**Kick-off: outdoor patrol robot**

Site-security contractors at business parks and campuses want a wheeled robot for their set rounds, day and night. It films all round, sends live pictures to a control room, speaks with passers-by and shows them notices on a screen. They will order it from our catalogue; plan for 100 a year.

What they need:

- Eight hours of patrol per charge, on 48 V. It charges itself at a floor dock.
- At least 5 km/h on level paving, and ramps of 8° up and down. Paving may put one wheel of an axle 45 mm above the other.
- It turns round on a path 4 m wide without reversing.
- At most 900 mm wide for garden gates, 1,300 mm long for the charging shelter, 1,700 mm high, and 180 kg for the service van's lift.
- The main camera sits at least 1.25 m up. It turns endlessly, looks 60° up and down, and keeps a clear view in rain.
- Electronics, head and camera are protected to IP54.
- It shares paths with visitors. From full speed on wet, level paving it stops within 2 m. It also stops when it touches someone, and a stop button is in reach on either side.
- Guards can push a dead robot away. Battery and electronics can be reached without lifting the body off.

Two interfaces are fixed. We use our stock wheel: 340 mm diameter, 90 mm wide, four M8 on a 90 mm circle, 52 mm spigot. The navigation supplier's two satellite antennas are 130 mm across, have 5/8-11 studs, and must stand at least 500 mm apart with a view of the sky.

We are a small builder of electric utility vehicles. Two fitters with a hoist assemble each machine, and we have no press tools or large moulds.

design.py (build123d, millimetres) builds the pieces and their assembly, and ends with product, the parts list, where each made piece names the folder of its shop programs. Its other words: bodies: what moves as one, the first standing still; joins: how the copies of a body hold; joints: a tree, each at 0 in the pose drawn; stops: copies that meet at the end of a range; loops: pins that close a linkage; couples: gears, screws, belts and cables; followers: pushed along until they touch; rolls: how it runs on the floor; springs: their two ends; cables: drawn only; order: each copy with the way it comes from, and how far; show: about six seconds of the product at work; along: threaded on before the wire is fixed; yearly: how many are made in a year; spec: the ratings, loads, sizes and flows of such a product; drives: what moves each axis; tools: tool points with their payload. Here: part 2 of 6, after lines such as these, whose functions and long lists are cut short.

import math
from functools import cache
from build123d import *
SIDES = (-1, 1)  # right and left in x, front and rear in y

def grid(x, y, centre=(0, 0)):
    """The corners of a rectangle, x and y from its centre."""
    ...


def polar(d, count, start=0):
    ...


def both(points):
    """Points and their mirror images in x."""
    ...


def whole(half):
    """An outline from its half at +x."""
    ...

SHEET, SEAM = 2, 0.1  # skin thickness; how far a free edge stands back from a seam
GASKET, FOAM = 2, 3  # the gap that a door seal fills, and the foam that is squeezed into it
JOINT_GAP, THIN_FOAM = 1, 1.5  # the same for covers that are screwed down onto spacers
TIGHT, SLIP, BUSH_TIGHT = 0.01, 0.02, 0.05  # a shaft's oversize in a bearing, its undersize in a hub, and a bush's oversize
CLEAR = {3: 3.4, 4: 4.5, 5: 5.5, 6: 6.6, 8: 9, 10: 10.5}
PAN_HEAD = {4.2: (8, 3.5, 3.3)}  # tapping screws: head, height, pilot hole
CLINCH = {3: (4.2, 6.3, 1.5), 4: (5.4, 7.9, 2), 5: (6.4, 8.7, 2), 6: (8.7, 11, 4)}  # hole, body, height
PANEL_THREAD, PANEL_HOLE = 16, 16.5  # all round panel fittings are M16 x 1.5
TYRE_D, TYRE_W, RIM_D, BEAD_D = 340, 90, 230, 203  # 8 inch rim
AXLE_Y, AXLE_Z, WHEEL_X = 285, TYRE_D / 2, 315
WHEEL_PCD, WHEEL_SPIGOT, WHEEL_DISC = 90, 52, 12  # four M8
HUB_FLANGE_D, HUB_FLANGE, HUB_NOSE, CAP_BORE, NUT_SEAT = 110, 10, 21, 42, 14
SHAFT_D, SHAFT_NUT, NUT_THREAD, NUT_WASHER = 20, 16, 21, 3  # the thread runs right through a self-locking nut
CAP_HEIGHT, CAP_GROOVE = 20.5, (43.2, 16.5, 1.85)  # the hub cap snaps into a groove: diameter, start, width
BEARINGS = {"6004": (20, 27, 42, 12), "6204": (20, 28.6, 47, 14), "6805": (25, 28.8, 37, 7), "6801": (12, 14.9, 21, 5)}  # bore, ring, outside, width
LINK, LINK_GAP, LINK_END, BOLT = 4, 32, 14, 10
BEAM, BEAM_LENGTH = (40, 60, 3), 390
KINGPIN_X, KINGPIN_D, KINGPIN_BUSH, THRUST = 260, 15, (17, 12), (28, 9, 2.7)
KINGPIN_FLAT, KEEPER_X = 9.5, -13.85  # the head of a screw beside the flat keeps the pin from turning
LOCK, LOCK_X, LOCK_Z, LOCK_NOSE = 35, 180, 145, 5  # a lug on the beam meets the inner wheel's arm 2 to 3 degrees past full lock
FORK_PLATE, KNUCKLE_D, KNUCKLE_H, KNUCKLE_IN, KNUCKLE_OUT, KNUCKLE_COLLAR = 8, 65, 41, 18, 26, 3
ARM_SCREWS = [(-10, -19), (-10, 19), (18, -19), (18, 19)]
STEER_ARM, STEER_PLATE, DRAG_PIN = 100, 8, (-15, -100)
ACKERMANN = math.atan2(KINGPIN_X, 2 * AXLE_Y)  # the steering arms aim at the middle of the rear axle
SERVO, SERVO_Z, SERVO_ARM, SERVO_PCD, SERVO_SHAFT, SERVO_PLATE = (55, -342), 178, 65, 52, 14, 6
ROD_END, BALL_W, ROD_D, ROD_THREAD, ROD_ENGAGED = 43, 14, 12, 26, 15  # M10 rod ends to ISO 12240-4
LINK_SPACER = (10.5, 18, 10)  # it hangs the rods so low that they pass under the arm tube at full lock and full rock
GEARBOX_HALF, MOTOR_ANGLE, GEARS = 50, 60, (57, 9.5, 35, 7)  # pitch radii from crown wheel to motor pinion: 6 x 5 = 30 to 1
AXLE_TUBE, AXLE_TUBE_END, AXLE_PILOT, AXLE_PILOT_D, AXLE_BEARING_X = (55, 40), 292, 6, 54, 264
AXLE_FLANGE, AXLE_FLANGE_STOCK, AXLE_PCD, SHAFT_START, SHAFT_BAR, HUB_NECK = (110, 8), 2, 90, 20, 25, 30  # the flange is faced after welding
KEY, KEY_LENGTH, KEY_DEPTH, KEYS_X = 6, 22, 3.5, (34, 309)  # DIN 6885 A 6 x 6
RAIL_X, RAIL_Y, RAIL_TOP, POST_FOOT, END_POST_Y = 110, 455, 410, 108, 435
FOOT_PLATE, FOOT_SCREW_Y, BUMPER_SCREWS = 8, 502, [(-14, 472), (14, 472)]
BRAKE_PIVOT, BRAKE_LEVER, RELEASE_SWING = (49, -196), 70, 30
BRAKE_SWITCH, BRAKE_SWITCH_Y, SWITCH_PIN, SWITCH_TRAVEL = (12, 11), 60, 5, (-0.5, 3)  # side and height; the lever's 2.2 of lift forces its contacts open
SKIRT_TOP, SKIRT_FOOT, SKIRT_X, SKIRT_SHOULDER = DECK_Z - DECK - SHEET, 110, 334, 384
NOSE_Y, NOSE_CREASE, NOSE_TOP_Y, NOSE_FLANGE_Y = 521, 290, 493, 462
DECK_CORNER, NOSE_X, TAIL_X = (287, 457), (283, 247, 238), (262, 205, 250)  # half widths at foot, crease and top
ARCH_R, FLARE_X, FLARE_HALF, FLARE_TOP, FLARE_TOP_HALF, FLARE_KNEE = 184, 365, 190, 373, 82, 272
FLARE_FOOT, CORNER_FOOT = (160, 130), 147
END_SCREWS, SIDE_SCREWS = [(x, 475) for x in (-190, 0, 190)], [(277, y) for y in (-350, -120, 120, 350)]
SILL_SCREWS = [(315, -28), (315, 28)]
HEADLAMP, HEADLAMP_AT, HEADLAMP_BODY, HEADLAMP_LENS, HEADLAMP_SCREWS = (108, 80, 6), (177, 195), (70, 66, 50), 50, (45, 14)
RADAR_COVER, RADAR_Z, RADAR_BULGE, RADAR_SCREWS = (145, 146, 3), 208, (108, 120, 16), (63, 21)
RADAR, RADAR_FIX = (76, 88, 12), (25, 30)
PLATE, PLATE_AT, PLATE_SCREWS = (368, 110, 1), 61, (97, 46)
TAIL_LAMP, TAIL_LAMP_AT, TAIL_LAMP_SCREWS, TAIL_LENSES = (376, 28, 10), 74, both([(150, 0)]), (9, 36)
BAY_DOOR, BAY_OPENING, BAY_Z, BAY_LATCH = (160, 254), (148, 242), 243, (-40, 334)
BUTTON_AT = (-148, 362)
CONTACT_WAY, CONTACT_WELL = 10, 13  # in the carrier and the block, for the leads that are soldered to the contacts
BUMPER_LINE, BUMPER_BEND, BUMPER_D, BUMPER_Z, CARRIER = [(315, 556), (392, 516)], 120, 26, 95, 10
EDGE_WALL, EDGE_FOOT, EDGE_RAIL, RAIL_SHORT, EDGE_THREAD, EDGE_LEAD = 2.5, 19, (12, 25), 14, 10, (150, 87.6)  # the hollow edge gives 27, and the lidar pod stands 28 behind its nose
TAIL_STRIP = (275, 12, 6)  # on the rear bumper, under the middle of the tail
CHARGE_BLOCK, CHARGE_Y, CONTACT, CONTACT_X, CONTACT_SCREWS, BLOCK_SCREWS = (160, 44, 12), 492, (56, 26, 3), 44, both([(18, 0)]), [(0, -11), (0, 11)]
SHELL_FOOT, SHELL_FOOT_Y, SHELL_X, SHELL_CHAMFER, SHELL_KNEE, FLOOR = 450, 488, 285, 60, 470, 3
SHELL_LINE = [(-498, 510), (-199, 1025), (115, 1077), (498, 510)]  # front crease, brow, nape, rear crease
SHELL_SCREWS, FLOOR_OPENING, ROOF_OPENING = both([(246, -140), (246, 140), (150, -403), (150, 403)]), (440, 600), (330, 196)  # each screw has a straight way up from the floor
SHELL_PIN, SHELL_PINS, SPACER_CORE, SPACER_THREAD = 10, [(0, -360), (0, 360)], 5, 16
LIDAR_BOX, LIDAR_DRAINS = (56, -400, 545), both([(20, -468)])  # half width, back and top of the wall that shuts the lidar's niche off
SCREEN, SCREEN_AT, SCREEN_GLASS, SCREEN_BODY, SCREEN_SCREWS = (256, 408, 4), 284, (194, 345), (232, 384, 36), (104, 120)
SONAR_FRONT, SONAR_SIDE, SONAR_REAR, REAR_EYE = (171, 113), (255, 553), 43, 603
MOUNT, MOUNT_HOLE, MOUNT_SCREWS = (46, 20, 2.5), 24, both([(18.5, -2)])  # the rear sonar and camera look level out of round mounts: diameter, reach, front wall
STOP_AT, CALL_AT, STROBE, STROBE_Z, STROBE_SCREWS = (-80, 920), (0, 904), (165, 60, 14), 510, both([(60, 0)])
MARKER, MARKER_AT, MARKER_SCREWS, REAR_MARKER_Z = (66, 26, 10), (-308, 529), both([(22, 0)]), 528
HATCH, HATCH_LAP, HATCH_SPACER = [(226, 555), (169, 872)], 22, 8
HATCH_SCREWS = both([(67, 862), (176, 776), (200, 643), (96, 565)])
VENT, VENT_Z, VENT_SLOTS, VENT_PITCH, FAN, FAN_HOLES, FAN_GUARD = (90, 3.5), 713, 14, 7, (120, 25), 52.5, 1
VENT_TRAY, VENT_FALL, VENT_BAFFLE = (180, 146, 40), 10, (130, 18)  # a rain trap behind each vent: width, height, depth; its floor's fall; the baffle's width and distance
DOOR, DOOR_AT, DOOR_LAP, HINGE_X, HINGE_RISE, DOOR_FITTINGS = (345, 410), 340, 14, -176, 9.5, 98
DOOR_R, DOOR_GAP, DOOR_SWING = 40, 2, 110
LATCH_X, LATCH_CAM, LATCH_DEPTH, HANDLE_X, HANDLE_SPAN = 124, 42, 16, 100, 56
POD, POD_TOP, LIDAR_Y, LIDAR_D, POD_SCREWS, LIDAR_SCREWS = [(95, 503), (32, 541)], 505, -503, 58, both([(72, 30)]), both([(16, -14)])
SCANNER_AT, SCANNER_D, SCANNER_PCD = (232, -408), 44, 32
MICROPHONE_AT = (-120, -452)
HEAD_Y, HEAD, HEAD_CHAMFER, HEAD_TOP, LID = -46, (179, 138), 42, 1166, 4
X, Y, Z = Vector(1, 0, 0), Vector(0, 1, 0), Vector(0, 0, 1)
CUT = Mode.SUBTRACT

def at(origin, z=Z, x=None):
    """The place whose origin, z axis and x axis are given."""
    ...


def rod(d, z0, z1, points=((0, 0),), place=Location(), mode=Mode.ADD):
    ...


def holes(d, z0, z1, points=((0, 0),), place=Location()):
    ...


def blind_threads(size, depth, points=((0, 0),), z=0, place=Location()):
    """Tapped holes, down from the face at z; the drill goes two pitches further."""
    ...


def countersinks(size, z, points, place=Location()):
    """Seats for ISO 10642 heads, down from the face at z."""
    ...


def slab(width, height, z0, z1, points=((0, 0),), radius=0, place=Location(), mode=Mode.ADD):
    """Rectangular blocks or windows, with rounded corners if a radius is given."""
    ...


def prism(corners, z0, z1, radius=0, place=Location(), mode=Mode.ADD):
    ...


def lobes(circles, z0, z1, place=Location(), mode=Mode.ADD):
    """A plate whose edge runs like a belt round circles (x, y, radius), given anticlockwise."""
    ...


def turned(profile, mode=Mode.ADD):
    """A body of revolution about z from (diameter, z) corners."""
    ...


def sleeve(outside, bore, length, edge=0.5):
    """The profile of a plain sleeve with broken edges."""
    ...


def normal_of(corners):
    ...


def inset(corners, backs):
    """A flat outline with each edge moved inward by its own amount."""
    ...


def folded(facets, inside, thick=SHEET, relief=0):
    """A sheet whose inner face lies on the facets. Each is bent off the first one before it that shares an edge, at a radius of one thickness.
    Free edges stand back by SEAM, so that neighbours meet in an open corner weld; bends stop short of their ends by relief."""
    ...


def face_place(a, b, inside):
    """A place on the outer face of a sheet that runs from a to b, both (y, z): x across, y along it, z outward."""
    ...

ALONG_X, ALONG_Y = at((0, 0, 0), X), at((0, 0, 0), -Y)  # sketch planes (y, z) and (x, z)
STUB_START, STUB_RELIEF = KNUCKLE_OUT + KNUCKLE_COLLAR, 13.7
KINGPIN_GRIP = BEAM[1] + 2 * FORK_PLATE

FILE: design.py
KINGPIN_PROFILE = [(0, -KINGPIN_GRIP - 18), (10, -KINGPIN_GRIP - 18), (12, -KINGPIN_GRIP - 17), (12, 1 - KINGPIN_GRIP), (KINGPIN_D - 1, 1 - KINGPIN_GRIP), (KINGPIN_D - 0.04, 2 - KINGPIN_GRIP), (KINGPIN_D - 0.04, 0), (24, 0), (24, 4), (22, 5), (0, 5)]


def make_kingpin():
    with BuildPart() as pin:
        turned(KINGPIN_PROFILE)  # M12 at the tip
        slab(10, 24, 0, 5, [(-KINGPIN_FLAT - 5, 0)], mode=CUT)
    return pin.part


def make_thrust_cage():
    """The housing washer with its caged balls, and the shroud whose lip closes on the other washer."""
    outside, height, washer = THRUST
    with BuildPart() as cage:
        turned([(16, 0), (outside - 0.6, 0), (outside, 0.3), (outside, height - 0.5), (outside - 1.9, height - 0.5), (outside - 1.9, height - washer), (18, height - washer), (18, washer), (16, washer)])
    return cage.part


TIE_PIN = (-STEER_ARM * math.sin(ACKERMANN), STEER_ARM * math.cos(ACKERMANN))
ARM_Z = AXLE_Z - KNUCKLE_H / 2 - STEER_PLATE
LINKAGE_Z = ARM_Z - LINK_SPACER[2] - BALL_W / 2
TIE_ENDS = [Vector(s * (KINGPIN_X + TIE_PIN[0]), TIE_PIN[1] - AXLE_Y, LINKAGE_Z) for s in SIDES]
DRAG_ENDS = [Vector(-KINGPIN_X - DRAG_PIN[0], DRAG_PIN[1] - AXLE_Y, LINKAGE_Z), Vector(SERVO[0], SERVO[1] - SERVO_ARM, LINKAGE_Z)]


ARM_ROOT, ARM_EYE = 22, 12  # radii


def steering_plate(pins):
    with BuildPart() as arm:
        slab(50, 56, 0, STEER_PLATE, [(2, 0)], 6)
        for pin in pins:
            lobes([(0, 0, ARM_ROOT), (*pin, ARM_EYE)], 0, STEER_PLATE)
        holes(THRUST[0] + 1, 0, STEER_PLATE)
        holes(6, 0, STEER_PLATE, ARM_SCREWS)  # tapped M6
        holes(BOLT + 0.2, 0, STEER_PLATE, pins)
    return arm.part


def make_steering_arm():
    return steering_plate([TIE_PIN])


def make_drag_arm():
    return steering_plate([TIE_PIN, DRAG_PIN])


def make_lock_stop():
    """y runs back from the beam; the nose touches the arm's flank at the angle of lock."""
    flank = math.pi / 2 + ACKERMANN + math.radians(LOCK) + math.acos((ARM_ROOT - ARM_EYE) / STEER_ARM)
    rise = round((ARM_ROOT + LOCK_NOSE - (LOCK_X - KINGPIN_X) * math.cos(flank)) / math.sin(flank) - BEAM[0] / 2, 1)
    with BuildPart() as lug:
        lobes([(0, rise, LOCK_NOSE), (-8, 1, 1), (8, 1, 1)], 0, STEER_PLATE)
    return lug.part


def link_rod(ends):
    half = round((ends[1] - ends[0]).length / 2 - ROD_END + ROD_ENGAGED)
    end = [(ROD_D, half - ROD_THREAD - 1), (BOLT, half - ROD_THREAD), (BOLT, half - 1), (BOLT - 2, half), (0, half)]
    with BuildPart() as part:
        turned([*[(d, -z) for d, z in reversed(end)], *end])  # M10 at both ends
    return part.part


def make_tie_rod():
    return link_rod(TIE_ENDS)


def make_drag_link():
    return link_rod(DRAG_ENDS)


SERVO_HUB, SERVO_KEY = 28, 5
SERVO_HUB_TOP = SERVO_Z - SERVO_PLATE - 1


def make_servo_hub():
    length = SERVO_HUB_TOP - ARM_Z
    with BuildPart() as hub:
        turned([(SERVO_SHAFT, 0), (23, 0), (24, 0.5), (24, STEER_PLATE), (SERVO_HUB, STEER_PLATE), (SERVO_HUB, length - 0.5), (SERVO_HUB - 1, length), (SERVO_SHAFT, length)])
        slab(SERVO_SHAFT / 2 + 2.3, SERVO_KEY, 0, length, [(SERVO_SHAFT / 4 + 1.15, 0)], mode=CUT)  # DIN 6885 keyway
    return hub.part


def make_servo_arm():
    with BuildPart() as arm:
        lobes([(0, 0, 20), (0, -SERVO_ARM, 12)], 0, STEER_PLATE)
        holes(24.2, 0, STEER_PLATE)
        holes(BOLT + 0.2, 0, STEER_PLATE, [(0, -SERVO_ARM)])
    return arm.part


def make_servo_gearbox():
    with BuildPart() as case:
        turned([(18.1, -3), (40, -3), (40, 0), (62, 0), (62, 72), (8.1, 72), (8.1, 64), (48, 64), (48, 16), (18.1, 16)])
        holes(5, 0, 12, polar(SERVO_PCD, 4, 45))
    return case.part


def make_servo_output():
    shoulder, tip = SERVO_HUB_TOP - SERVO_Z, ARM_Z + 1 - SERVO_Z
    with BuildPart() as shaft:
        turned([(0, tip), (SERVO_SHAFT - SLIP, tip), (SERVO_SHAFT - SLIP, shoulder), (18, shoulder), (18, 16.1), (46, 16.1), (46, 24), (0, 24)])
        rod(18, 24, 63.9, polar(28, 3))  # planets
        slab(SERVO_KEY, SERVO_KEY - 0.03, tip + 3, shoulder - 2, [(SERVO_SHAFT / 2 - 0.5, 0)])
        holes(5, tip, tip + 15)
    return shaft.part


def make_servo_motor():
    with BuildPart() as case:
        slab(60, 60, 72, 147, radius=7)
        rod(50, 147, 166)  # absolute encoder
        holes(30.6, 80, 139)
        holes(8.1, 72, 160)
        slab(14, 40, 30, 42, [(0, 128)], 3, at((0, 0, 0), X))  # power and encoder sockets
    return case.part


def make_servo_rotor():
    with BuildPart() as rotor:
        turned([(0, 26), (8, 26), (8, 80.1), (30, 80.1), (30, 138.9), (8, 138.9), (8, 158), (0, 158)])
    return rotor.part


# ---------------------------------------------------------------- hubs and wheels; z runs outward from the wheel's mounting face
def hub_nose(bore):
    """From the flange round the spigot to the far side of the cap's groove."""
    groove, start, width = CAP_GROOVE
    return [(HUB_FLANGE_D - 1, -HUB_FLANGE), (HUB_FLANGE_D, 0.5 - HUB_FLANGE), (HUB_FLANGE_D, -0.5), (HUB_FLANGE_D - 1, 0), (WHEEL_SPIGOT - 0.1, 0), (WHEEL_SPIGOT - 0.1, HUB_NOSE - 1), (WHEEL_SPIGOT - 2, HUB_NOSE), (CAP_BORE + 1, HUB_NOSE),
            (bore, HUB_NOSE - 0.5), (bore, start + width), (groove, start + width), (groove, start), (bore, start)]


FRONT_BEARINGS = (KINGPIN_X + STUB_START - WHEEL_X, NUT_SEAT - BEARINGS["6004"][3])


def make_front_hub():
    _, _, outer, width = BEARINGS["6004"]
    seat = outer - 0.02  # N7: the outer rings turn
    back, land = FRONT_BEARINGS[0] - 1, (FRONT_BEARINGS[0] + width, FRONT_BEARINGS[1])
    with BuildPart() as hub:
        turned([(seat + 1, back), (53, back), (54, back + 0.5), (54, -HUB_FLANGE), *hub_nose(seat), (seat, land[1]), (36, land[1]), (36, land[0]), (seat, land[0]), (seat, back + 0.5)])
        holes(8, -HUB_FLANGE, 0, polar(WHEEL_PCD, 4))  # tapped M8
    return hub.part


def make_bearing_spacer():
    with BuildPart() as spacer:
        turned(sleeve(25, SHAFT_D + 0.2, FRONT_BEARINGS[1] - FRONT_BEARINGS[0] - BEARINGS["6004"][3], 0.3))
    return spacer.part


REAR_BEARING_END = AXLE_BEARING_X + BEARINGS["6204"][3]


def make_rear_hub():
    back, boss = REAR_BEARING_END - WHEEL_X, AXLE_TUBE_END + 2 - WHEEL_X
    with BuildPart() as hub:
        turned([(SHAFT_D + 1, back), (HUB_NECK - 3, back), (HUB_NECK, back + 3), (HUB_NECK, boss), (44, boss), (44, -HUB_FLANGE), *hub_nose(CAP_BORE), (CAP_BORE, NUT_SEAT), (SHAFT_D, NUT_SEAT), (SHAFT_D, back + 0.5)])
        slab(SHAFT_D / 2 + 2.8, KEY, back, NUT_SEAT, [(SHAFT_D / 4 + 1.4, 0)], mode=CUT)  # DIN 6885 keyway
        holes(8, -HUB_FLANGE, 0, polar(WHEEL_PCD, 4))  # tapped M8
    return hub.part


def make_hub_cap():
    (groove, start, width), shank = CAP_GROOVE, CAP_BORE - 0.1
    tip, catch = start + 0.1 - HUB_NOSE, start + width - 0.1 - HUB_NOSE
    with BuildPart() as cap:
        turned([(39, tip), (shank - 0.4, tip), (groove - 0.4, catch - 0.4), (groove - 0.4, catch), (shank, catch), (shank, 0), (WHEEL_SPIGOT - 1, 0), (WHEEL_SPIGOT - 1, 2), (44, 4), (42, CAP_HEIGHT - 3), (36, CAP_HEIGHT),
                (0, CAP_HEIGHT), (0, CAP_HEIGHT - 2), (35, CAP_HEIGHT - 2), (39, CAP_HEIGHT - 5)])
    return cap.part


def make_rim():
    half, well = TYRE_W / 2 - 4, BEAD_D - 16
    outer = [(well, 12), (BEAD_D, 20), (BEAD_D, half - 6), (RIM_D, half - 5), (RIM_D, half)]
    inner = [(RIM_D - 14, half), (BEAD_D - 8, half - 9), (BEAD_D - 8, 22), (well - 8, 13)]
    with BuildPart() as rim:
        turned([*outer, *inner, *[(d, -z) for d, z in reversed(outer + inner)]])
        rod(HUB_FLANGE_D, 0, WHEEL_DISC)
        for turn in range(45, 360, 90):  # forked spokes
            prism(whole([(10, 24), (9, 52), (24, 88), (17, 90), (1, 60)]), 1, WHEEL_DISC + 7, place=Rot(0, 0, turn))
        rod(WHEEL_SPIGOT + 10, WHEEL_DISC, WHEEL_DISC + 7)
        holes(WHEEL_SPIGOT, 0, half)
        holes(CLEAR[8], 0, WHEEL_DISC, polar(WHEEL_PCD, 4))
    return rim.part


def make_tyre():
    r, half, bead = TYRE_D / 2, TYRE_W / 2, TYRE_W / 2 - 10
    with BuildPart() as tyre:
        with BuildSketch(Plane.XZ):
            with BuildLine():
                Polyline((r - 26, half), (RIM_D / 2 + 8, half), (RIM_D / 2 + 1, bead + 1), (RIM_D / 2, bead + 1), (BEAD_D / 2, bead), (BEAD_D / 2, bead - 8), (RIM_D / 2 + 10, half - 8), (r - 28, half - 8))
                ThreePointArc((r - 28, half - 8), (r - 15, half - 14), (r - 10, half - 28))
                Line((r - 10, half - 28), (r - 10, 0))
                ThreePointArc((r - 26, half), (r - 7.6, half - 7.6), (r, half - 26))
                Line((r, half - 26), (r, 0))
                mirror(about=Plane.XZ)
            make_face()
            with Locations((r, -14), (r, 14)):
                Rectangle(6, 3, mode=CUT)  # tread grooves
        revolve(axis=Axis.Z)
        with Locations((0, 0, half - 9), (0, 0, 9 - half)), PolarLocations(r - 1, 30):
            Box(16, 3, 22, mode=CUT)  # shoulder sipes
    return tyre.part


# ---------------------------------------------------------------- rear axle; in the transaxle x runs from the axle to the motor
COUNTER_AT = GEARS[0] + GEARS[1]
MOTOR_AT = COUNTER_AT + GEARS[2] + GEARS[3]
MOTOR_FACE, MOTOR_END, BRAKE_END = -GEARBOX_HALF, -170, -206


def make_gear_case():
    half, room = GEARBOX_HALF, GEARBOX_HALF - 16
    with BuildPart() as case:
        lobes([(0, 0, 63), (MOTOR_AT, 0, 56)], -half, half)
        chamfer(case.edges().filter_by(Plane.XY), 3)
        lobes([(0, 0, 66), (MOTOR_AT, 0, 59)], -5, 5)  # joint flange
        rod(10, MOTOR_AT + 55, MOTOR_AT + 66, place=ALONG_X)  # breather
        lobes([(0, 0, 58.5), (MOTOR_AT, 0, 50)], -room, room, mode=CUT)
        holes(32.1, -half, half)
        holes(12.1, -room - 8, room + 8, [(COUNTER_AT, 0)])
        holes(14.1, -half, 0, [(MOTOR_AT, 0)])
        for s in SIDES:
            holes(AXLE_PILOT_D, s * half, s * (half - AXLE_PILOT))
            holes(8, s * half, s * (half - 14), polar(AXLE_PCD, 4, 45 - MOTOR_ANGLE))
    return case.part


def output_socket(z0, z1):
    holes(SHAFT_D, z0, z1)
    slab(SHAFT_D / 2 + 2.8, KEY, z0, z1, [(SHAFT_D / 4 + 1.4, 0)], mode=CUT)


def make_differential():
    with BuildPart() as part:
        turned([(0, -45.9), (32, -45.9), (32, -33.9), (58, -33.9), (58, 10), (2 * GEARS[0] - 0.4, 10), (2 * GEARS[0] - 0.4, 30), (32.1, 30), (32.1, 12), (0, 12)])
        output_socket(-46, 2 - SHAFT_START)
    return part.part


def make_side_gear():
    with BuildPart() as gear:
        rod(32, 12.1, 45.9)
        rod(40, 30.1, 33.9)
        output_socket(SHAFT_START - 2, 46)
    return gear.part


def make_countershaft():
    with BuildPart() as shaft:
        turned([(0, -41.9), (12, -41.9), (12, -26), (2 * GEARS[2] - 0.4, -26), (2 * GEARS[2] - 0.4, -12), (2 * GEARS[1] - 0.4, -12), (2 * GEARS[1] - 0.4, 32), (12, 32), (12, 41.9), (0, 41.9)])
    return shaft.part


def make_drive_motor():
    with BuildPart() as case:
        slab(88, 88, MOTOR_FACE - 10, MOTOR_FACE, radius=14)
        rod(86, MOTOR_END, MOTOR_FACE - 10)
        slab(30, 40, 38, 56, [(0, MOTOR_END + 24)], 4, ALONG_X)  # terminal box
        holes(78, MOTOR_END + 12, MOTOR_FACE - 14)
        holes(14.1, MOTOR_END, MOTOR_FACE)
    return case.part


def make_drive_stator():
    with BuildPart() as stator:
        turned([(46, MOTOR_END + 26), (52, MOTOR_END + 26), (52, MOTOR_END + 16), (72, MOTOR_END + 16), (72, MOTOR_END + 26), (78, MOTOR_END + 26), (78, MOTOR_FACE - 28), (72, MOTOR_FACE - 28), (72, MOTOR_FACE - 18), (52, MOTOR_FACE - 18), (52, MOTOR_FACE - 28), (46, MOTOR_FACE - 28)])
    return stator.part


def make_drive_rotor():
    disc = MOTOR_END - 6
    with BuildPart() as rotor:
        turned([(0, BRAKE_END - 18), (36, BRAKE_END - 18), (36, BRAKE_END - 16), (14, BRAKE_END - 16), (14, disc), (66, disc), (66, MOTOR_END - 0.1), (14, MOTOR_END - 0.1), (14, MOTOR_END + 26), (45, MOTOR_END + 26), (45, MOTOR_FACE - 28), (14, MOTOR_FACE - 28), (14, -12), (0, -12)])
    return rotor.part


def make_brake():
    with BuildPart() as brake:
        turned([(68, MOTOR_END), (87, MOTOR_END), (87, BRAKE_END), (16, BRAKE_END), (16, MOTOR_END - 6.1), (68, MOTOR_END - 6.1)])
        slab(3, 13, BRAKE_PIVOT[1] - 4, BRAKE_PIVOT[1] + 4, both([(5.6, BRAKE_PIVOT[0] - 2.5)]))  # clevis of the release lever
        rod(3, -7, 7, [BRAKE_PIVOT], ALONG_X)
        slab(14, 36, MOTOR_END - 5, MOTOR_END - 1, [(0, BRAKE_LEVER - 11)], 3)  # stop for the cable's sheath
        holes(5.4, MOTOR_END - 5, MOTOR_END, [(0, BRAKE_LEVER)])
    return brake.part


def make_brake_lever():
    with BuildPart() as lever:
        lobes([(*BRAKE_PIVOT, 3.5), (BRAKE_LEVER + 3, BRAKE_PIVOT[1], 2)], -4, 4, ALONG_X)
        holes(3.1, -4, 4, [BRAKE_PIVOT], ALONG_X)
    return lever.part


SWITCH_FOOT = MOTOR_END - 5
SWITCH_PISTON = SWITCH_FOOT - BRAKE_SWITCH[1] + 3


def make_brake_switch():
    """It stands on the sheath's stop, over the release lever."""
    (side, height), centre = BRAKE_SWITCH, [(0, BRAKE_SWITCH_Y)]
    with BuildPart() as switch:
        slab(side, side, SWITCH_FOOT - height, SWITCH_FOOT, centre, 1.5)
        holes(SWITCH_PIN + 0.1, SWITCH_FOOT - height, SWITCH_PISTON, centre)
        holes(SWITCH_PIN + 2.1, SWITCH_PISTON + SWITCH_TRAVEL[0], SWITCH_PISTON + 2 + SWITCH_TRAVEL[1], centre)
    return switch.part


def make_brake_switch_pin():
    tip, centre = BRAKE_PIVOT[1] + 2.85 + SWITCH_PIN / 2, [(0, BRAKE_SWITCH_Y)]
    with BuildPart() as pin:
        rod(SWITCH_PIN + 2, SWITCH_PISTON, SWITCH_PISTON + 2, centre)
        rod(SWITCH_PIN, tip, SWITCH_PISTON, centre)
        with Locations((0, BRAKE_SWITCH_Y, tip)):
            Sphere(SWITCH_PIN / 2)
    return pin.part


def make_drive_encoder():
    with BuildPart() as encoder:
        turned([(40, BRAKE_END), (50, BRAKE_END), (50, BRAKE_END - 24), (0, BRAKE_END - 24), (0, BRAKE_END - 21), (40, BRAKE_END - 21)])
        rod(12, 22, 36, [(0, BRAKE_END - 12)], ALONG_X)  # socket
    return encoder.part


AXLE_TUBE_START = GEARBOX_HALF - AXLE_PILOT
CIRCLIP = (49.5, 1.85, 1.75)  # DIN 472 47: groove, its width, ring


def make_axle_tube():
    (outside, bore), seat, start, end = AXLE_TUBE, BEARINGS["6204"][2], AXLE_TUBE_START, AXLE_TUBE_END
    pilot = AXLE_PILOT_D - 0.05
    groove = [(seat, REAR_BEARING_END + CIRCLIP[1]), (CIRCLIP[0], REAR_BEARING_END + CIRCLIP[1]), (CIRCLIP[0], REAR_BEARING_END), (seat, REAR_BEARING_END)]
    with BuildPart() as tube:
        turned([(bore, start), (pilot - 1, start), (pilot, start + 0.5), (pilot, GEARBOX_HALF + 0.5), (outside, GEARBOX_HALF + 0.5), (outside, end - 0.5), (outside - 1, end), (seat + 1, end), (seat, end - 1), *groove, (seat, AXLE_BEARING_X), (bore, AXLE_BEARING_X)])
    return tube.part


def axle_flange_blank(stock=AXLE_FLANGE_STOCK):
    with BuildPart() as flange:
        rod(AXLE_FLANGE[0], -stock, AXLE_FLANGE[1])
        holes(AXLE_TUBE[0] + 0.3, -stock, AXLE_FLANGE[1])
        holes(CLEAR[8], -stock, AXLE_FLANGE[1], polar(AXLE_PCD, 4, 45))
    return flange.part


def make_axle_flange():
    return axle_flange_blank(stock=0)


SHAFT_END = WHEEL_X + NUT_SEAT
SHAFT_TIP = SHAFT_END + NUT_WASHER + NUT_THREAD
HALF_SHAFT_PROFILE = [(0, SHAFT_START), (SHAFT_D - 2, SHAFT_START), (SHAFT_D - SLIP, SHAFT_START + 1), (SHAFT_D - SLIP, GEARBOX_HALF), (SHAFT_BAR, GEARBOX_HALF + 3), (SHAFT_BAR, AXLE_BEARING_X),
                      (SHAFT_D + TIGHT, AXLE_BEARING_X), (SHAFT_D + TIGHT, REAR_BEARING_END - 1), (SHAFT_D - SLIP, REAR_BEARING_END), (SHAFT_D - SLIP, SHAFT_END - 1.5),
                      (SHAFT_D - 1, SHAFT_END - 1), (SHAFT_NUT, SHAFT_END - 1), (SHAFT_NUT, SHAFT_TIP - 1), (SHAFT_NUT - 2, SHAFT_TIP), (0, SHAFT_TIP)]


def make_half_shaft():
    with BuildPart() as shaft:
        turned(HALF_SHAFT_PROFILE)  # M16 x 1.5 at the tip
        with BuildSketch(Plane.YZ.offset(SHAFT_D / 2 - KEY_DEPTH)):
            with Locations(*[(0, z) for z in KEYS_X]):
                SlotOverall(KEY_LENGTH, KEY, rotation=90)
        extrude(amount=KEY, mode=CUT)
    return shaft.part


def make_circlip():
    with BuildPart() as clip:
        rod(CIRCLIP[0], 0, CIRCLIP[2])
        holes(41.5, 0, CIRCLIP[2], [(0.8, 0)])
        slab(12, 10, 0, CIRCLIP[2], [(22, 0)], mode=CUT)
    return clip.part


def make_shaft_seal():
    seat = BEARINGS["6204"][2]
    with BuildPart() as seal:
        turned([(seat, 0), (seat, 7), (HUB_NECK + 2, 7), (HUB_NECK, 2), (HUB_NECK, 1), (HUB_NECK + 4, 1), (HUB_NECK + 5, 5.5), (seat - 4, 5.5), (seat - 4, 0)])
    return seal.part


# ---------------------------------------------------------------- lower body; nose and tail are both built facing -y
IN_SKIRT = (0, 0, NOSE_CREASE)
NOSE_LOW = at((0, -NOSE_Y - SHEET, 0), -Y)
NOSE_HIGH = face_place((-NOSE_Y, NOSE_CREASE), (-NOSE_TOP_Y, SKIRT_TOP), IN_SKIRT)
SKIRT_SIDES = [at((s * (SKIRT_X + SHEET), 0, 0), s * X, s * Y) for s in SIDES]


def skirt_corner(widths):
    """The corners of the facets at +x: foot, crease, top, deck, shoulder, knee and heel."""
    deck, crease = Vector(DECK_CORNER[0], -DECK_CORNER[1], SKIRT_TOP), Vector(widths[1], -NOSE_Y, NOSE_CREASE)
    knee, heel = (Vector(SKIRT_X, -AXLE_Y - FLARE_HALF, z) for z in (FLARE_KNEE, CORNER_FOOT))
    lean = normal_of([deck, crease, knee])
    shoulder = Vector(SKIRT_X, knee.Y - lean.Z * (SKIRT_SHOULDER - FLARE_KNEE) / lean.Y, SKIRT_SHOULDER)
    return [tuple(p) for p in (Vector(widths[0], -NOSE_Y, SKIRT_FOOT), crease, Vector(widths[2], -NOSE_TOP_Y, SKIRT_TOP), deck, shoulder, knee, heel)]


def end_cover(widths, gussets):
    foot, crease, top, deck, shoulder, knee, heel = skirt_corner(widths)
    facets = [whole([foot, crease]), whole([crease, top]), whole([(top[0] - 12, y, SKIRT_TOP) for y in (-NOSE_TOP_Y, -NOSE_FLANGE_Y)])]
    tab = [(x, -y, SKIRT_FOOT) for x, y in ((RAIL_X - 25, NOSE_Y), (RAIL_X + 25, NOSE_Y), (RAIL_X + 25, FOOT_SCREW_Y - 12), (RAIL_X - 25, FOOT_SCREW_Y - 12))]
    for s in SIDES:
        facets += [[(s * x, y, z) for x, y, z in f] for f in (tab, [foot, crease, knee], [knee, heel, foot], [crease, knee, shoulder, deck], *[[crease, top, deck]] * gussets)]
    with BuildPart() as cover:
        add(folded(facets, IN_SKIRT, relief=3))
        holes(CLINCH[4][0], SKIRT_TOP, SKIRT_TOP + SHEET, [(x, -y) for x, y in END_SCREWS])
        holes(CLINCH[5][0], SKIRT_FOOT - SHEET, SKIRT_FOOT, both([(RAIL_X, -FOOT_SCREW_Y)]))
    return cover.part


HEADLAMP_FIX = [p for centre in both([HEADLAMP_AT]) for p in grid(*HEADLAMP_SCREWS, centre)]

def make_nose():
    with BuildPart() as nose:
        add(end_cover(NOSE_X, gussets=True))
        slab(HEADLAMP_BODY[0] + 2, HEADLAMP_BODY[1] + 2, -SHEET, 0, both([HEADLAMP_AT]), 6, NOSE_LOW, CUT)
        holes(CLINCH[4][0], -SHEET, 0, HEADLAMP_FIX + grid(*RADAR_SCREWS, (0, RADAR_Z)), NOSE_LOW)
        holes(CLEAR[4], -SHEET, 0, grid(*RADAR_FIX, (0, RADAR_Z)), NOSE_LOW)
        holes(PANEL_HOLE, -SHEET, 0, [(0, RADAR_Z)], NOSE_LOW)
        holes(CLINCH[6][0], -SHEET, 0, grid(*PLATE_SCREWS, (0, PLATE_AT)), NOSE_HIGH)
    return nose.part


def lamp_holes(place, screws):
    """Two screws from inside, and the lamp's socket between them."""
    holes(CLEAR[4], -SHEET, 0, screws, place)
    holes(12, -SHEET, 0, place=place)


def make_tail():
    with BuildPart() as tail:
        add(end_cover(TAIL_X, gussets=False))
        lamp_holes(NOSE_HIGH * Pos(0, TAIL_LAMP_AT), TAIL_LAMP_SCREWS)
    return tail.part


def gusset_place(side):
    """Where a gusset lies in the tail. The one at -x is the same blank, turned over."""
    _, crease, top, deck = (Vector(side * x, y, z) for x, y, z in skirt_corner(TAIL_X)[:4])
    normal = normal_of([crease, deck, top])
    return at(crease - normal * SHEET * (side < 0), normal, top - crease)


def make_tail_gusset():
    """Welded in: the brake's die has no room to fold it."""
    _, crease, top, deck, _, knee, _ = skirt_corner(TAIL_X)
    valley = normal_of([crease, deck, top]).cross(normal_of([crease, knee, deck])).length
    corners = [Plane(gusset_place(1)).to_local_coords(Vector(p)) for p in (crease, deck, top)]
    with BuildPart() as gusset:
        extrude(Face(Wire.make_polygon(inset(corners, [SEAM + SHEET * valley, SEAM, SEAM]))), amount=SHEET, dir=Z)
    return gusset.part


def make_left_side():
    (_, _, _, deck, front, knee, _), rear = skirt_corner(NOSE_X), skirt_corner(TAIL_X)[4]
    arch = [(-knee[1], FLARE_KNEE), (AXLE_Y + FLARE_TOP_HALF, FLARE_TOP), (AXLE_Y - FLARE_TOP_HALF, FLARE_TOP), (AXLE_Y - FLARE_HALF, FLARE_KNEE), (AXLE_Y - FLARE_HALF, SKIRT_FOOT)]
    wall = [front, (SKIRT_X, -rear[1], SKIRT_SHOULDER), *[(SKIRT_X, y, z) for y, z in whole(arch)]]
    shoulder = [*wall[:2], (deck[0], -deck[1], deck[2]), deck]
    flange = [(x, y, SKIRT_TOP) for x, y in ((deck[0], deck[1] + 25), (deck[0], -deck[1] - 25), (deck[0] - 34, -deck[1] - 25), (deck[0] - 34, deck[1] + 25))]
    sill = [(x, y, SKIRT_FOOT) for x, y in ((SKIRT_X, -42), (SKIRT_X, 42), (SKIRT_X - 30, 42), (SKIRT_X - 30, -42))]
    with BuildPart() as side:
        add(folded([wall, shoulder, flange, sill], IN_SKIRT))
        slab(*BAY_OPENING, -SHEET, 0, [(0, BAY_Z)], 6, SKIRT_SIDES[1], CUT)
        holes(PANEL_HOLE, -SHEET, 0, [BUTTON_AT], SKIRT_SIDES[1])
        holes(CLINCH[4][0], SKIRT_TOP, SKIRT_TOP + SHEET, SIDE_SCREWS)
        holes(CLEAR[5], SKIRT_FOOT - SHEET, SKIRT_FOOT, SILL_SCREWS)
    return side.part


def make_right_side():
    return mirror(make_left_side(), Plane.YZ)


def flare_line(grow=0):
    """The flare's outline about the wheel's upright centre line, from its outer foot to its inner one."""
    line = [(FLARE_HALF, FLARE_FOOT[0]), *whole([(FLARE_HALF, FLARE_KNEE), (FLARE_TOP_HALF, FLARE_TOP)]), (-FLARE_HALF, FLARE_FOOT[1])]
    return [(p.X, p.Y) for p in inset(line, [-grow] * 5 + [0])]


FLARE_W = FLARE_X - SKIRT_X - SHEET


def make_flare_band():
    line = flare_line()
    facets = [[(*a, -FLARE_W / 2), (*b, -FLARE_W / 2), (*b, FLARE_W / 2), (*a, FLARE_W / 2)] for a, b in zip(line, line[1:])]
    with BuildPart() as band:
        add(folded(facets, (0, AXLE_Z, 0)))
    return band.part


def make_flare_face():
    with BuildPart() as face:
        prism(flare_line(SHEET), 0, SHEET)
        holes(2 * ARCH_R, 0, SHEET, [(0, AXLE_Z)])
        slab(2 * ARCH_R - 4, AXLE_Z, 0, SHEET, [(0, AXLE_Z / 2)], mode=CUT)
    return face.part


def make_bay_door():
    with BuildPart() as door:
        slab(*BAY_DOOR, 0, SHEET, [(0, BAY_Z)], 12)
        holes(PANEL_HOLE, 0, SHEET, [BAY_LATCH])
    return door.part


def make_bay_seal():
    with BuildPart() as seal:
        slab(BAY_DOOR[0] + 16, BAY_DOOR[1] + 10, 0, FOAM, [(0, BAY_Z + 3)], 18)
        slab(*BAY_OPENING, 0, FOAM, [(0, BAY_Z)], 6, mode=CUT)
    return seal.part


HOOK_THROAT, HOOK_LENGTH = GASKET + SHEET + 0.4, BAY_OPENING[0] - 13  # with room for four coats of paint; the sill's round corners centre it
HOOK_SECTION = [(0, 0), (HOOK_THROAT, 0), (HOOK_THROAT, -6), (HOOK_THROAT + 3, -6), (HOOK_THROAT + 3, 3), (3, 3), (3, 14), (0, 14)]


def make_door_hook():
    """It rests on the sill and reaches behind it; x runs inward from the door."""
    with BuildPart() as hook:
        prism(HOOK_SECTION, -HOOK_LENGTH / 2, HOOK_LENGTH / 2)
    return hook.part


def make_latch():
    with BuildPart() as barrel:
        slab(26, 26, 0, 4, radius=3)
        chamfer(barrel.edges().group_by(Axis.Z)[-1], 1)
        rod(PANEL_THREAD, 0.1 - LATCH_DEPTH, 0)
        turned([(0, -LATCH_DEPTH), (10.1, -LATCH_DEPTH), (10.1, 1), (14.1, 1), (14.1, 4), (0, 4)], CUT)
    return barrel.part


def make_latch_spindle():
    with BuildPart() as spindle:
        turned([(0, -LATCH_DEPTH), (10, -LATCH_DEPTH), (10, 1.05), (14, 1.05), (14, 5), (0, 5)])
        slab(6, 6, -LATCH_DEPTH - 3, -LATCH_DEPTH)
        slab(1.6, 8, 2, 5, mode=CUT)  # keyway
        holes(4, -LATCH_DEPTH - 3, -LATCH_DEPTH + 7)
    return spindle.part


def make_latch_cam(gap, ramp):
    """gap: what the seal fills between the door and its frame."""
    low, grip = -LATCH_DEPTH - 3, -2 * SHEET - gap
    with BuildPart() as cam:
        prism([(-9, low), (20, low), (29, grip - 3), (LATCH_CAM, grip - 3), (LATCH_CAM, grip), (27, grip), (18, low + 3), (-9, low + 3)], -8, 8, place=ALONG_Y)
        for s in SIDES:  # ramps that draw the door onto its seal
            prism([(s * 8, grip - ramp), (s * 8, grip), (s * 3, grip)], 20, LATCH_CAM, place=ALONG_X, mode=CUT)
        slab(6, 6, low, low + 3, mode=CUT)
    return cam.part


def make_headlamp():
    (width, height, thick), corner = HEADLAMP, 18
    with BuildPart() as lamp:
        prism(whole([(width / 2 - corner, -height / 2), (width / 2, corner - height / 2), (width / 2, height / 2 - corner), (width / 2 - corner, height / 2)]), 0, thick, 10)
        slab(HEADLAMP_LENS + 12, HEADLAMP_LENS + 12, thick, thick + 2, radius=6)
        slab(HEADLAMP_BODY[0], HEADLAMP_BODY[1], -HEADLAMP_BODY[2], 0, radius=6)
        slab(4, height, -HEADLAMP_BODY[2], 14 - HEADLAMP_BODY[2], both([(12, 0), (20, 0), (28, 0)]), mode=CUT)  # cooling fins
        slab(HEADLAMP_LENS, HEADLAMP_LENS, 0, thick + 2, radius=4, mode=CUT)
        holes(CLEAR[4], 0, thick, grid(*HEADLAMP_SCREWS))
        holes(3, thick, thick + 2, grid(HEADLAMP_LENS / 2 + 2.5, HEADLAMP_LENS / 2 + 2.5))  # sockets of the bezel's screws
    return lamp.part


def make_headlamp_lens():
    with BuildPart() as lens:
        slab(HEADLAMP_LENS, HEADLAMP_LENS, 0, 4, radius=4)
        with Locations(*[(*p, 4) for p in grid(12, 12)]):
            Cone(11, 5, 3, align=(Align.CENTER, Align.CENTER, Align.MIN))
    return lens.part


def make_radar_cover():
    width, height, rise = RADAR_BULGE
    with BuildPart() as cover:
        slab(RADAR_COVER[0], RADAR_COVER[1], 0, RADAR_COVER[2], radius=12)
        for less, top, mode in ((0, rise, Mode.ADD), (6, rise - 2.5, CUT)):
            with BuildSketch(Plane.XY.offset(RADAR_COVER[2] if mode == Mode.ADD else 0)):
                Rectangle(width - less, height - less)
            with BuildSketch(Plane.XY.offset(top)):
                Rectangle(width - less - 18, height - less - 18)
            loft(ruled=True, mode=mode)
        holes(CLEAR[4], 0, RADAR_COVER[2], grid(*RADAR_SCREWS))
    return cover.part


def make_radar():
    with BuildPart() as radar:
        slab(RADAR[0], RADAR[1], 0, RADAR[2], radius=6)
        rod(14, -12, 0)  # socket
        holes(4, 0, 9, grid(*RADAR_FIX))
    return radar.part


def make_licence_plate():
    with BuildPart() as plate:
        slab(PLATE[0], PLATE[1], 0, PLATE[2], radius=8)
        holes(CLEAR[6], 0, PLATE[2], grid(*PLATE_SCREWS))
    return plate.part


def lamp_body(size, radius, screws):
    with BuildPart() as lamp:
        slab(size[0], size[1], 0, size[2], radius=radius)
        fillet(lamp.edges().group_by(Axis.Z)[-1], 4)
        rod(10, -10, 0)  # socket
        holes(4, 0, 8, screws)
    return lamp.part


def make_tail_lamp():
    with BuildPart() as lamp:
        add(lamp_body(TAIL_LAMP, TAIL_LAMP[1] / 2 - 0.5, TAIL_LAMP_SCREWS))
        with Locations((0, 0, TAIL_LAMP[2])), GridLocations(TAIL_LENSES[1], 1, TAIL_LENSES[0], 1):
            Cone(7, 4, 1.5, align=(Align.CENTER, Align.CENTER, Align.MIN))
    return lamp.part


def make_marker_lamp():
    width, height, thick = MARKER
    with BuildPart() as lamp:
        add(lamp_body(MARKER, 8, MARKER_SCREWS))
        slab(width - 10, height - 10, thick - 1, thick, radius=4, mode=CUT)  # the seam between bezel and lens
        slab(width - 13, height - 13, thick - 1, thick, radius=2.5)
    return lamp.part


def strobe_body():
    """Its lenses are fluted."""
    with BuildPart() as body:
        add(lamp_body(STROBE, 8, STROBE_SCREWS))
        slab(2, STROBE[1] - 12, STROBE[2] - 0.8, STROBE[2], both([(x, 0) for x in range(10, 80, 10)]), mode=CUT)
    return body.part


def strobe_half():
    with BuildPart() as half:
        slab(STROBE[0] / 2, STROBE[1], 2, STROBE[2], [(-STROBE[0] / 4, 0)])
        holes(9, 2, 10, STROBE_SCREWS[:1])
    return half.part


def make_strobe():
    with BuildPart() as strobe:
        add(strobe_body())
        add(strobe_half(), mode=CUT)
    return strobe.part


def make_strobe_lens():
    with BuildPart() as lens:
        add(strobe_body())
        add(strobe_half(), mode=Mode.INTERSECT)
    return lens.part


@cache
def make_panel_fitting(flange, rise, depth):
    """A round button, camera or microphone on an M16 body."""
    with BuildPart() as fitting:
        turned([(0, -depth), (PANEL_THREAD - 2, -depth), (PANEL_THREAD, 1 - depth), (PANEL_THREAD, 0), (flange, 0), (flange, rise - 1), (flange - 2, rise), (0.6 * flange, rise), (0.55 * flange, rise - 0.8), (0, rise - 0.8)])
    return fitting.part


def make_sonar():
    with BuildPart() as sonar:
        turned([(0, -22), (PANEL_THREAD, -22), (PANEL_THREAD, 0), (24, 0), (24, 1.5), (20, 3), (13, 3), (13, 0), (0, 0)])
    return sonar.part


def make_sonar_face():
    with BuildPart() as face:
        rod(13, 0, 3.2)
    return face.part


def make_stop_body():
    with BuildPart() as body:
        turned([(0, -28), (15, -28), (15, -12), (PANEL_THREAD, -12), (PANEL_THREAD, 0), (34, 0), (34, 2), (20, 3), (20, 6), (10, 6), (10, -6), (0, -6)])
    return body.part


def make_stop_head():
    with BuildPart() as head:
        turned([(0, -2), (10, -2), (10, 10), (26, 12), (30, 14), (30, 19), (22, 22), (0, 23)])
    return head.part


CARRIER_Z = POST_FOOT - FOOT_PLATE - CARRIER


BUMPER_WAY = (Vector(BUMPER_LINE[1]) - Vector(BUMPER_LINE[0])).normalized()
BUMPER_OUT, EDGE_DEPTH = Z.cross(BUMPER_WAY), EDGE_FOOT + EDGE_RAIL[0]
CARRIER_KNEE = Vector(BUMPER_LINE[0]) - (Y + BUMPER_OUT) * EDGE_DEPTH / (1 + BUMPER_OUT.Y)
EDGE_FIX = [at((s * p.X, p.Y, CARRIER / 2), (s * out.X, out.Y, 0)) for s in SIDES for p, out in ((Vector(70, CARRIER_KNEE.Y), Y), (Vector(230, CARRIER_KNEE.Y), Y), (CARRIER_KNEE + BUMPER_WAY * 42, BUMPER_OUT))]
CARRIER_FIX = both([(RAIL_X + x, y) for x, y in [*BUMPER_SCREWS, (0, FOOT_SCREW_Y)]])


def carrier_plate():
    """Its back edge keeps clear of the steered tyres."""
    tip, back = Vector(BUMPER_LINE[1]) - BUMPER_WAY * RAIL_SHORT - BUMPER_OUT * EDGE_DEPTH, BUMPER_SCREWS[0][1] - 14
    corners = [(p.X, p.Y) for p in (CARRIER_KNEE, tip, tip - BUMPER_OUT * 26)] + [(310, back + 26), (230, back + 20), (RAIL_X + 28, back)]
    with BuildPart() as carrier:
        with BuildSketch() as outline:
            Polygon(*whole(corners)[::-1], align=None)
            by_depth = outline.vertices().group_by(Axis.Y)
            fillet(by_depth[-1], BUMPER_BEND - EDGE_DEPTH)
            fillet([v for row in by_depth[:-1] for v in row], 5)
        extrude(amount=CARRIER)
        holes(CLEAR[6], 0, CARRIER, CARRIER_FIX)
        for place in EDGE_FIX:
            blind_threads(4, EDGE_THREAD, place=place)
    return carrier.part


def make_front_carrier():
    with BuildPart() as carrier:
        add(carrier_plate())
        slab(110, 24, 0, CARRIER, [(0, CHARGE_Y - 6)], 10, mode=CUT)
    return carrier.part


def make_rear_carrier():
    with BuildPart() as carrier:
        add(carrier_plate())
        holes(5, 0, CARRIER, [(x, CHARGE_Y + y) for x, y in BLOCK_SCREWS])  # tapped M5
        holes(CONTACT_WAY, 0, CARRIER, both([(CONTACT_X, CHARGE_Y)]))
    return carrier.part


def along_bumper(short, half, nose=0, mode=Mode.ADD):
    """Sweeps a section along the bumper, short of both ends. half: its upper corners, outward and up from the bumper's line; nose: the radius of a round front."""
    end = Vector(BUMPER_LINE[1]) - BUMPER_WAY * short
    with BuildLine() as path:
        FilletPolyline(*[(x, y, BUMPER_Z - CARRIER_Z) for x, y in whole([(end.X, end.Y), BUMPER_LINE[0]])], radius=BUMPER_BEND)
    with BuildSketch(Plane((end.X, end.Y, BUMPER_Z - CARRIER_Z), x_dir=BUMPER_OUT, z_dir=-BUMPER_WAY)) as section:
        with BuildLine():
            Polyline(*half, *[(u, -v) for u, v in reversed(half)], close=not nose)
            if nose:
                ThreePointArc((0, -nose), (nose, 0), (0, nose))
        make_face()
    sweep(section.sketch, path.wire(), mode=mode)


def make_safety_edge():
    """The switching strip lies in the hollow; the barbed foot clips into the rail."""
    r, lip = BUMPER_D / 2, -EDGE_FOOT - SHEET
    with BuildPart() as edge:
        along_bumper(0, [(0, r), (-EDGE_FOOT, r)], r)
        fillet(edge.faces().filter_by(GeomType.PLANE).sort_by(SortBy.AREA)[:2].edges(), 7)
        along_bumper(RAIL_SHORT, [(0, r - EDGE_WALL), (EDGE_WALL - EDGE_FOOT, r - EDGE_WALL)], r - EDGE_WALL, CUT)
        along_bumper(RAIL_SHORT, [(1 - EDGE_FOOT, 6), (lip, 6), (lip, 6.9), (lip - 3, 5)])
    return edge.part


def make_edge_rail():
    half = EDGE_RAIL[1] / 2
    with BuildPart() as rail:
        along_bumper(RAIL_SHORT, [(-EDGE_FOOT, half), (-EDGE_DEPTH, half)])
        along_bumper(RAIL_SHORT - 1, [(0, 6.1), (-EDGE_FOOT - SHEET, 6.1), (-EDGE_FOOT - SHEET, half - SHEET), (SHEET - EDGE_DEPTH, half - SHEET)], mode=CUT)
        for place in EDGE_FIX:
            holes(CLEAR[4], 0, SHEET, place=place)
        holes(5, -CARRIER_KNEE.Y - SHEET, -CARRIER_KNEE.Y, [(EDGE_LEAD[0], EDGE_LEAD[1] - CARRIER_Z)], ALONG_Y)
    return rail.part


def make_tail_strip():
    length, width, height = TAIL_STRIP
    with BuildPart() as strip:
        slab(length, width, 0, height)
        fillet(strip.edges().filter_by(Axis.X).group_by(Axis.Z)[-1], 2)
    return strip.part


def make_contact_grommet():
    with BuildPart() as bush:
        turned([(4, -CARRIER), (CONTACT_WAY - 1, -CARRIER), (CONTACT_WAY + 0.2, 1 - CARRIER), (CONTACT_WAY + 0.2, 0), (14, 0), (14, 2), (4, 2)])
    return bush.part


CONTACT_FIX = [(x + u, v) for x, _ in both([(CONTACT_X, 0)]) for u, v in CONTACT_SCREWS]


def make_charging_block():
    """Its contact face is up as built."""
    length, width, thick = CHARGE_BLOCK
    with BuildPart() as block:
        slab(length, width, 0, thick)
        slab(CONTACT[0] + 0.4, CONTACT[1] + 0.4, thick - 2, thick, both([(CONTACT_X, 0)]), 4, mode=CUT)
        holes(4, 0, thick, CONTACT_FIX)  # tapped M4
        holes(CONTACT_WELL, 0, thick, both([(CONTACT_X, 0)]))
        holes(CLEAR[5], 0, thick, BLOCK_SCREWS)
        countersinks(5, thick, BLOCK_SCREWS)
    return block.part


def make_charging_contact():
    with BuildPart() as contact:
        slab(CONTACT[0], CONTACT[1], 0, CONTACT[2], radius=4)
        holes(CLEAR[4], 0, CONTACT[2], CONTACT_SCREWS)
        countersinks(4, CONTACT[2], CONTACT_SCREWS)
    return contact.part


# ---------------------------------------------------------------- upper shell
IN_SHELL, FACE_X = (0, 0, 700), SHELL_X - SHELL_CHAMFER
FRONT, ROOF, BACK = (face_place(a, b, IN_SHELL) for a, b in (SHELL_LINE[:2], SHELL_LINE[1:3], SHELL_LINE[:1:-1]))
BAND = face_place((-SHELL_FOOT_Y, SHELL_FOOT), SHELL_LINE[0], IN_SHELL)
FLANKS = [at((s * (SHELL_X + SHEET), 0, 0), s * X, s * Y) for s in SIDES]
FLANK_LINE = [(p.X, p.Y) for p in inset(SHELL_LINE, [SHELL_CHAMFER] * 3 + [SHELL_KNEE - SHELL_LINE[0][1]])]
ROOF_SLOPE = (SHELL_LINE[2][1] - SHELL_LINE[1][1]) / (SHELL_LINE[2][0] - SHELL_LINE[1][0])


def shell_corner(k):
    """At the front (0) or the back (3): crease, knee, and the two feet of the corner facet."""
    (y0, z0), (y1, z1) = SHELL_LINE[k], FLANK_LINE[k]
    foot = math.copysign(SHELL_FOOT_Y, y0)
    return (FACE_X, y0, z0), (SHELL_X, y1, z1), (SHELL_X, y1, SHELL_FOOT), (FACE_X + SHELL_CHAMFER * (foot - y0) / (y1 - y0), foot, SHELL_FOOT)


def shell_facets(a, b):
    """The face between two corners of the shell's outline, and its chamfers."""
    edge = [(FACE_X, *SHELL_LINE[a]), (FACE_X, *SHELL_LINE[b])]
    return [whole(edge), *mirrored([*edge, (SHELL_X, *FLANK_LINE[b]), (SHELL_X, *FLANK_LINE[a])])]


def mirrored(facet):
    return [[(s * x, y, z) for x, y, z in facet] for s in SIDES]


def make_shell_front():
    crease, _, _, foot = corner = shell_corner(0)
    notch = LIDAR_D / 2 + 4
    band = [crease, foot, (notch, *foot[1:]), (notch, *crease[1:])]
    with BuildPart() as front:
        add(folded([*shell_facets(0, 1), *mirrored(band), *mirrored(corner)], IN_SHELL, relief=3))
        slab(SCREEN_BODY[0] + 2, SCREEN_BODY[1] + 2, -SHEET, 0, [(0, SCREEN_AT)], 3, FRONT, CUT)
        holes(PANEL_HOLE, -SHEET, 0, both([SONAR_FRONT]), FRONT)
        holes(LIDAR_D + 2, -SHEET, 0, [(0, -6)], FRONT)
        holes(CLEAR[4], -SHEET, 0, POD_SCREWS, BAND)
    return front.part


def rear_marker_place(s):
    facet = shell_facets(3, 2)[2 if s > 0 else 1]
    out = normal_of(facet) * math.copysign(1, normal_of(facet).Y)
    low, high = ((Vector(facet[i]) + Vector(facet[j])) / 2 for i, j in ((0, 3), (1, 2)))
    return at(low + (high - low) * (REAR_MARKER_Z - low.Z) / (high.Z - low.Z) + out * SHEET, out, Z.cross(out))


def door_outline(grow, z0, z1, place=Location(), mode=Mode.ADD):
    slab(DOOR[0] + 2 * grow, DOOR[1] + 2 * grow, z0, z1, radius=DOOR_R + grow, place=place, mode=mode)


MOUNTS = [BACK * Pos(0, y) for y in (SONAR_REAR, REAR_EYE)]
LEVEL = Rot(90 - Plane(BACK).z_dir.get_angle(Z), 0, 0)


def make_sensor_mount():
    """Its foot lies on the sloping back; a pocket holds the sensor's nut."""
    d, reach, wall = MOUNT
    with BuildPart() as mount:
        rod(d, -d, reach, place=LEVEL)
        fillet(mount.faces().sort_by(Axis.Z)[-1].edges(), 2)
        split(bisect_by=Plane.XY)
        prism(polar(24.4 / math.cos(math.pi / 6), 6), -d, reach - wall, place=LEVEL, mode=CUT)
        holes(PANEL_HOLE, 0, reach, place=LEVEL)
        holes(PAN_HEAD[4.2][2], 0, 13, MOUNT_SCREWS)
    return mount.part


def make_shell_back():
    crease, _, _, foot = corner = shell_corner(3)
    with BuildPart() as back:
        add(folded([*shell_facets(3, 2), whole([crease, foot]), *mirrored(corner)], IN_SHELL, relief=3))
        door_outline(DOOR_GAP, -SHEET, 0, BACK * Pos(0, DOOR_AT), CUT)
        for place in MOUNTS:
            holes(MOUNT_HOLE, -SHEET, 0, place=place)
            holes(CLEAR[4], -SHEET, 0, MOUNT_SCREWS, place)
        for s in SIDES:
            lamp_holes(rear_marker_place(s), MARKER_SCREWS)
    return back.part


ROOF_CENTRE = (0, (HEAD_Y - SHELL_LINE[1][0]) * math.hypot(1, ROOF_SLOPE))


def make_shell_roof():
    with BuildPart() as roof:
        add(folded(shell_facets(1, 2), IN_SHELL))
        slab(*ROOF_OPENING, -SHEET, 0, [ROOF_CENTRE], 12, ROOF, CUT)
    return roof.part


def hatch_outline(less=0):
    return [(p.X, p.Y) for p in inset(whole(HATCH), [less] * 4)]


def make_shell_flank():
    """x runs to the rear; the outer face is z = 0 on the left flank."""
    with BuildPart() as flank:
        outline = [(FLANK_LINE[0][0], SHELL_FOOT), *FLANK_LINE, (FLANK_LINE[3][0], SHELL_FOOT)]
        prism([(p.X, p.Y) for p in inset(outline, [SEAM] * 6)], -SHEET, 0)
        prism(hatch_outline(HATCH_LAP), -SHEET, 0, 30, mode=CUT)
        holes(CLINCH[4][0], -SHEET, 0, HATCH_SCREWS)
        holes(PANEL_HOLE, -SHEET, 0, [STOP_AT, CALL_AT, *both([SONAR_SIDE])])
        lamp_holes(Pos(0, STROBE_Z), STROBE_SCREWS)
        lamp_holes(Pos(MARKER_AT), MARKER_SCREWS)
    return flank.part


VENT_SILL = VENT_Z - (VENT_PITCH * (VENT_SLOTS - 1) + VENT[1]) / 2
FAN_Z, TRAY_BACK = VENT_SILL + (VENT_TRAY[1] + VENT_FALL) / 2, -VENT_TRAY[2] - SHEET
FAN_STUDS = [(-FAN_HOLES, FAN_Z - FAN_HOLES), (FAN_HOLES, FAN_Z + FAN_HOLES)]


def make_hatch():
    with BuildPart() as hatch:
        prism(hatch_outline(), 0, SHEET, 50)
        slab(*VENT, 0, SHEET, [(0, VENT_Z + VENT_PITCH * (k - (VENT_SLOTS - 1) / 2)) for k in range(VENT_SLOTS)], mode=CUT)
        holes(CLEAR[4], 0, SHEET, HATCH_SCREWS)
    return hatch.part


def make_vent_tray():
    """Welded all round to the hatch. Its floor falls to the lowest slot, so what comes in runs out again; the fan sits on its back."""
    half, top, back = VENT_TRAY[0] / 2, VENT_SILL + VENT_TRAY[1], -VENT_TRAY[2]
    sill, heel, crown, brow = side = [(half, VENT_SILL, SEAM), (half, VENT_SILL + VENT_FALL, back), (half, top, back), (half, top, SEAM)]
    with BuildPart() as tray:
        add(folded([whole([heel, crown]), whole([sill, heel]), whole([crown, brow]), *mirrored(side)], (0, FAN_Z, back / 2), relief=2))
        holes(FAN[0] - 5, TRAY_BACK, back, [(0, FAN_Z)])
        holes(4, TRAY_BACK, back, FAN_STUDS)  # flush-head studs
    return tray.part


def make_vent_baffle():
    """It hides the fan from the slots: the air turns round its sides, and the drops run down it."""
    width, distance = VENT_BAFFLE
    foot, top = VENT_SILL + round(VENT_FALL * (distance + SHEET) / VENT_TRAY[2] + SEAM, 1), VENT_SILL + VENT_TRAY[1]
    with BuildPart() as baffle:
        slab(width, top - foot, -distance - SHEET, -distance, [(0, (top + foot) / 2)], 2)
    return baffle.part


def make_hatch_gasket():
    with BuildPart() as gasket:
        prism(hatch_outline(1), 0, THIN_FOAM, 49)
        prism(hatch_outline(HATCH_LAP), 0, THIN_FOAM, 30, mode=CUT)
        holes(HATCH_SPACER, 0, THIN_FOAM, HATCH_SCREWS)
    return gasket.part


def make_fan(way):
    """way: 1 draws air in through the slots, -1 blows it out."""
    side, depth = FAN
    with BuildPart() as fan:
        slab(side, side, 0, depth, radius=6)
        holes(side - 5, 3, depth)  # the filter mat closes the side toward the slots
        rod(42, 3, depth - 2)
        with Locations((0, 0, depth / 2 + 1)), PolarLocations(37, 7):
            Box(36, 26, 1.2, rotation=(35 * way, 0, 0))
        holes(CLEAR[4], 0, depth, grid(FAN_HOLES, FAN_HOLES))
    return fan.part


def make_fan_guard():
    with BuildPart() as guard:
        for d in range(112, 20, -16):
            rod(d, 0, FAN_GUARD)
            holes(d - 4, 0, FAN_GUARD)
        for turn in (45, -45):
            slab(2 * math.hypot(FAN_HOLES, FAN_HOLES), 3, 0, FAN_GUARD, place=Rot(0, 0, turn))
        rod(10, 0, FAN_GUARD, grid(FAN_HOLES, FAN_HOLES))
        holes(CLEAR[4], 0, FAN_GUARD, grid(FAN_HOLES, FAN_HOLES))
    return guard.part


@cache
def make_stud(d, length):
    with BuildPart() as stud:
        rod(d, 0, length)
    return stud.part


def floor_outline():
    front, back = shell_corner(0), shell_corner(3)
    return [(p.X, p.Y) for p in inset(whole([p[:2] for p in (front[3], front[2], back[2], back[3])]), [SEAM] * 8)]


SCANNERS = [SCANNER_AT, (-SCANNER_AT[0], -SCANNER_AT[1])]
SCANNER_FIX = [(x + u, y + v) for x, y in SCANNERS for u, v in polar(SCANNER_PCD, 3)]


def make_shell_floor():
    with BuildPart() as floor:
        prism(floor_outline(), 0, FLOOR)
        slab(*FLOOR_OPENING, 0, FLOOR, radius=20, mode=CUT)
        holes(CLEAR[6], 0, FLOOR, SHELL_SCREWS + SHELL_PINS)  # the spacers are pinned here for welding
        holes(CLEAR[3], 0, FLOOR, SCANNER_FIX)
        holes(12, 0, FLOOR, SCANNERS)
        holes(PANEL_HOLE, 0, FLOOR, [MICROPHONE_AT])
        holes(8, 0, FLOOR, LIDAR_DRAINS)
    return floor.part


def upright_strip(line, bottom, top):
    """Upright facets along a line in plan; bottom and top give their edges' heights at each y."""
    return [[(*a, bottom(a[1])), (*b, bottom(b[1])), (*b, top(b[1])), (*a, top(a[1]))] for a, b in zip(line, line[1:])]
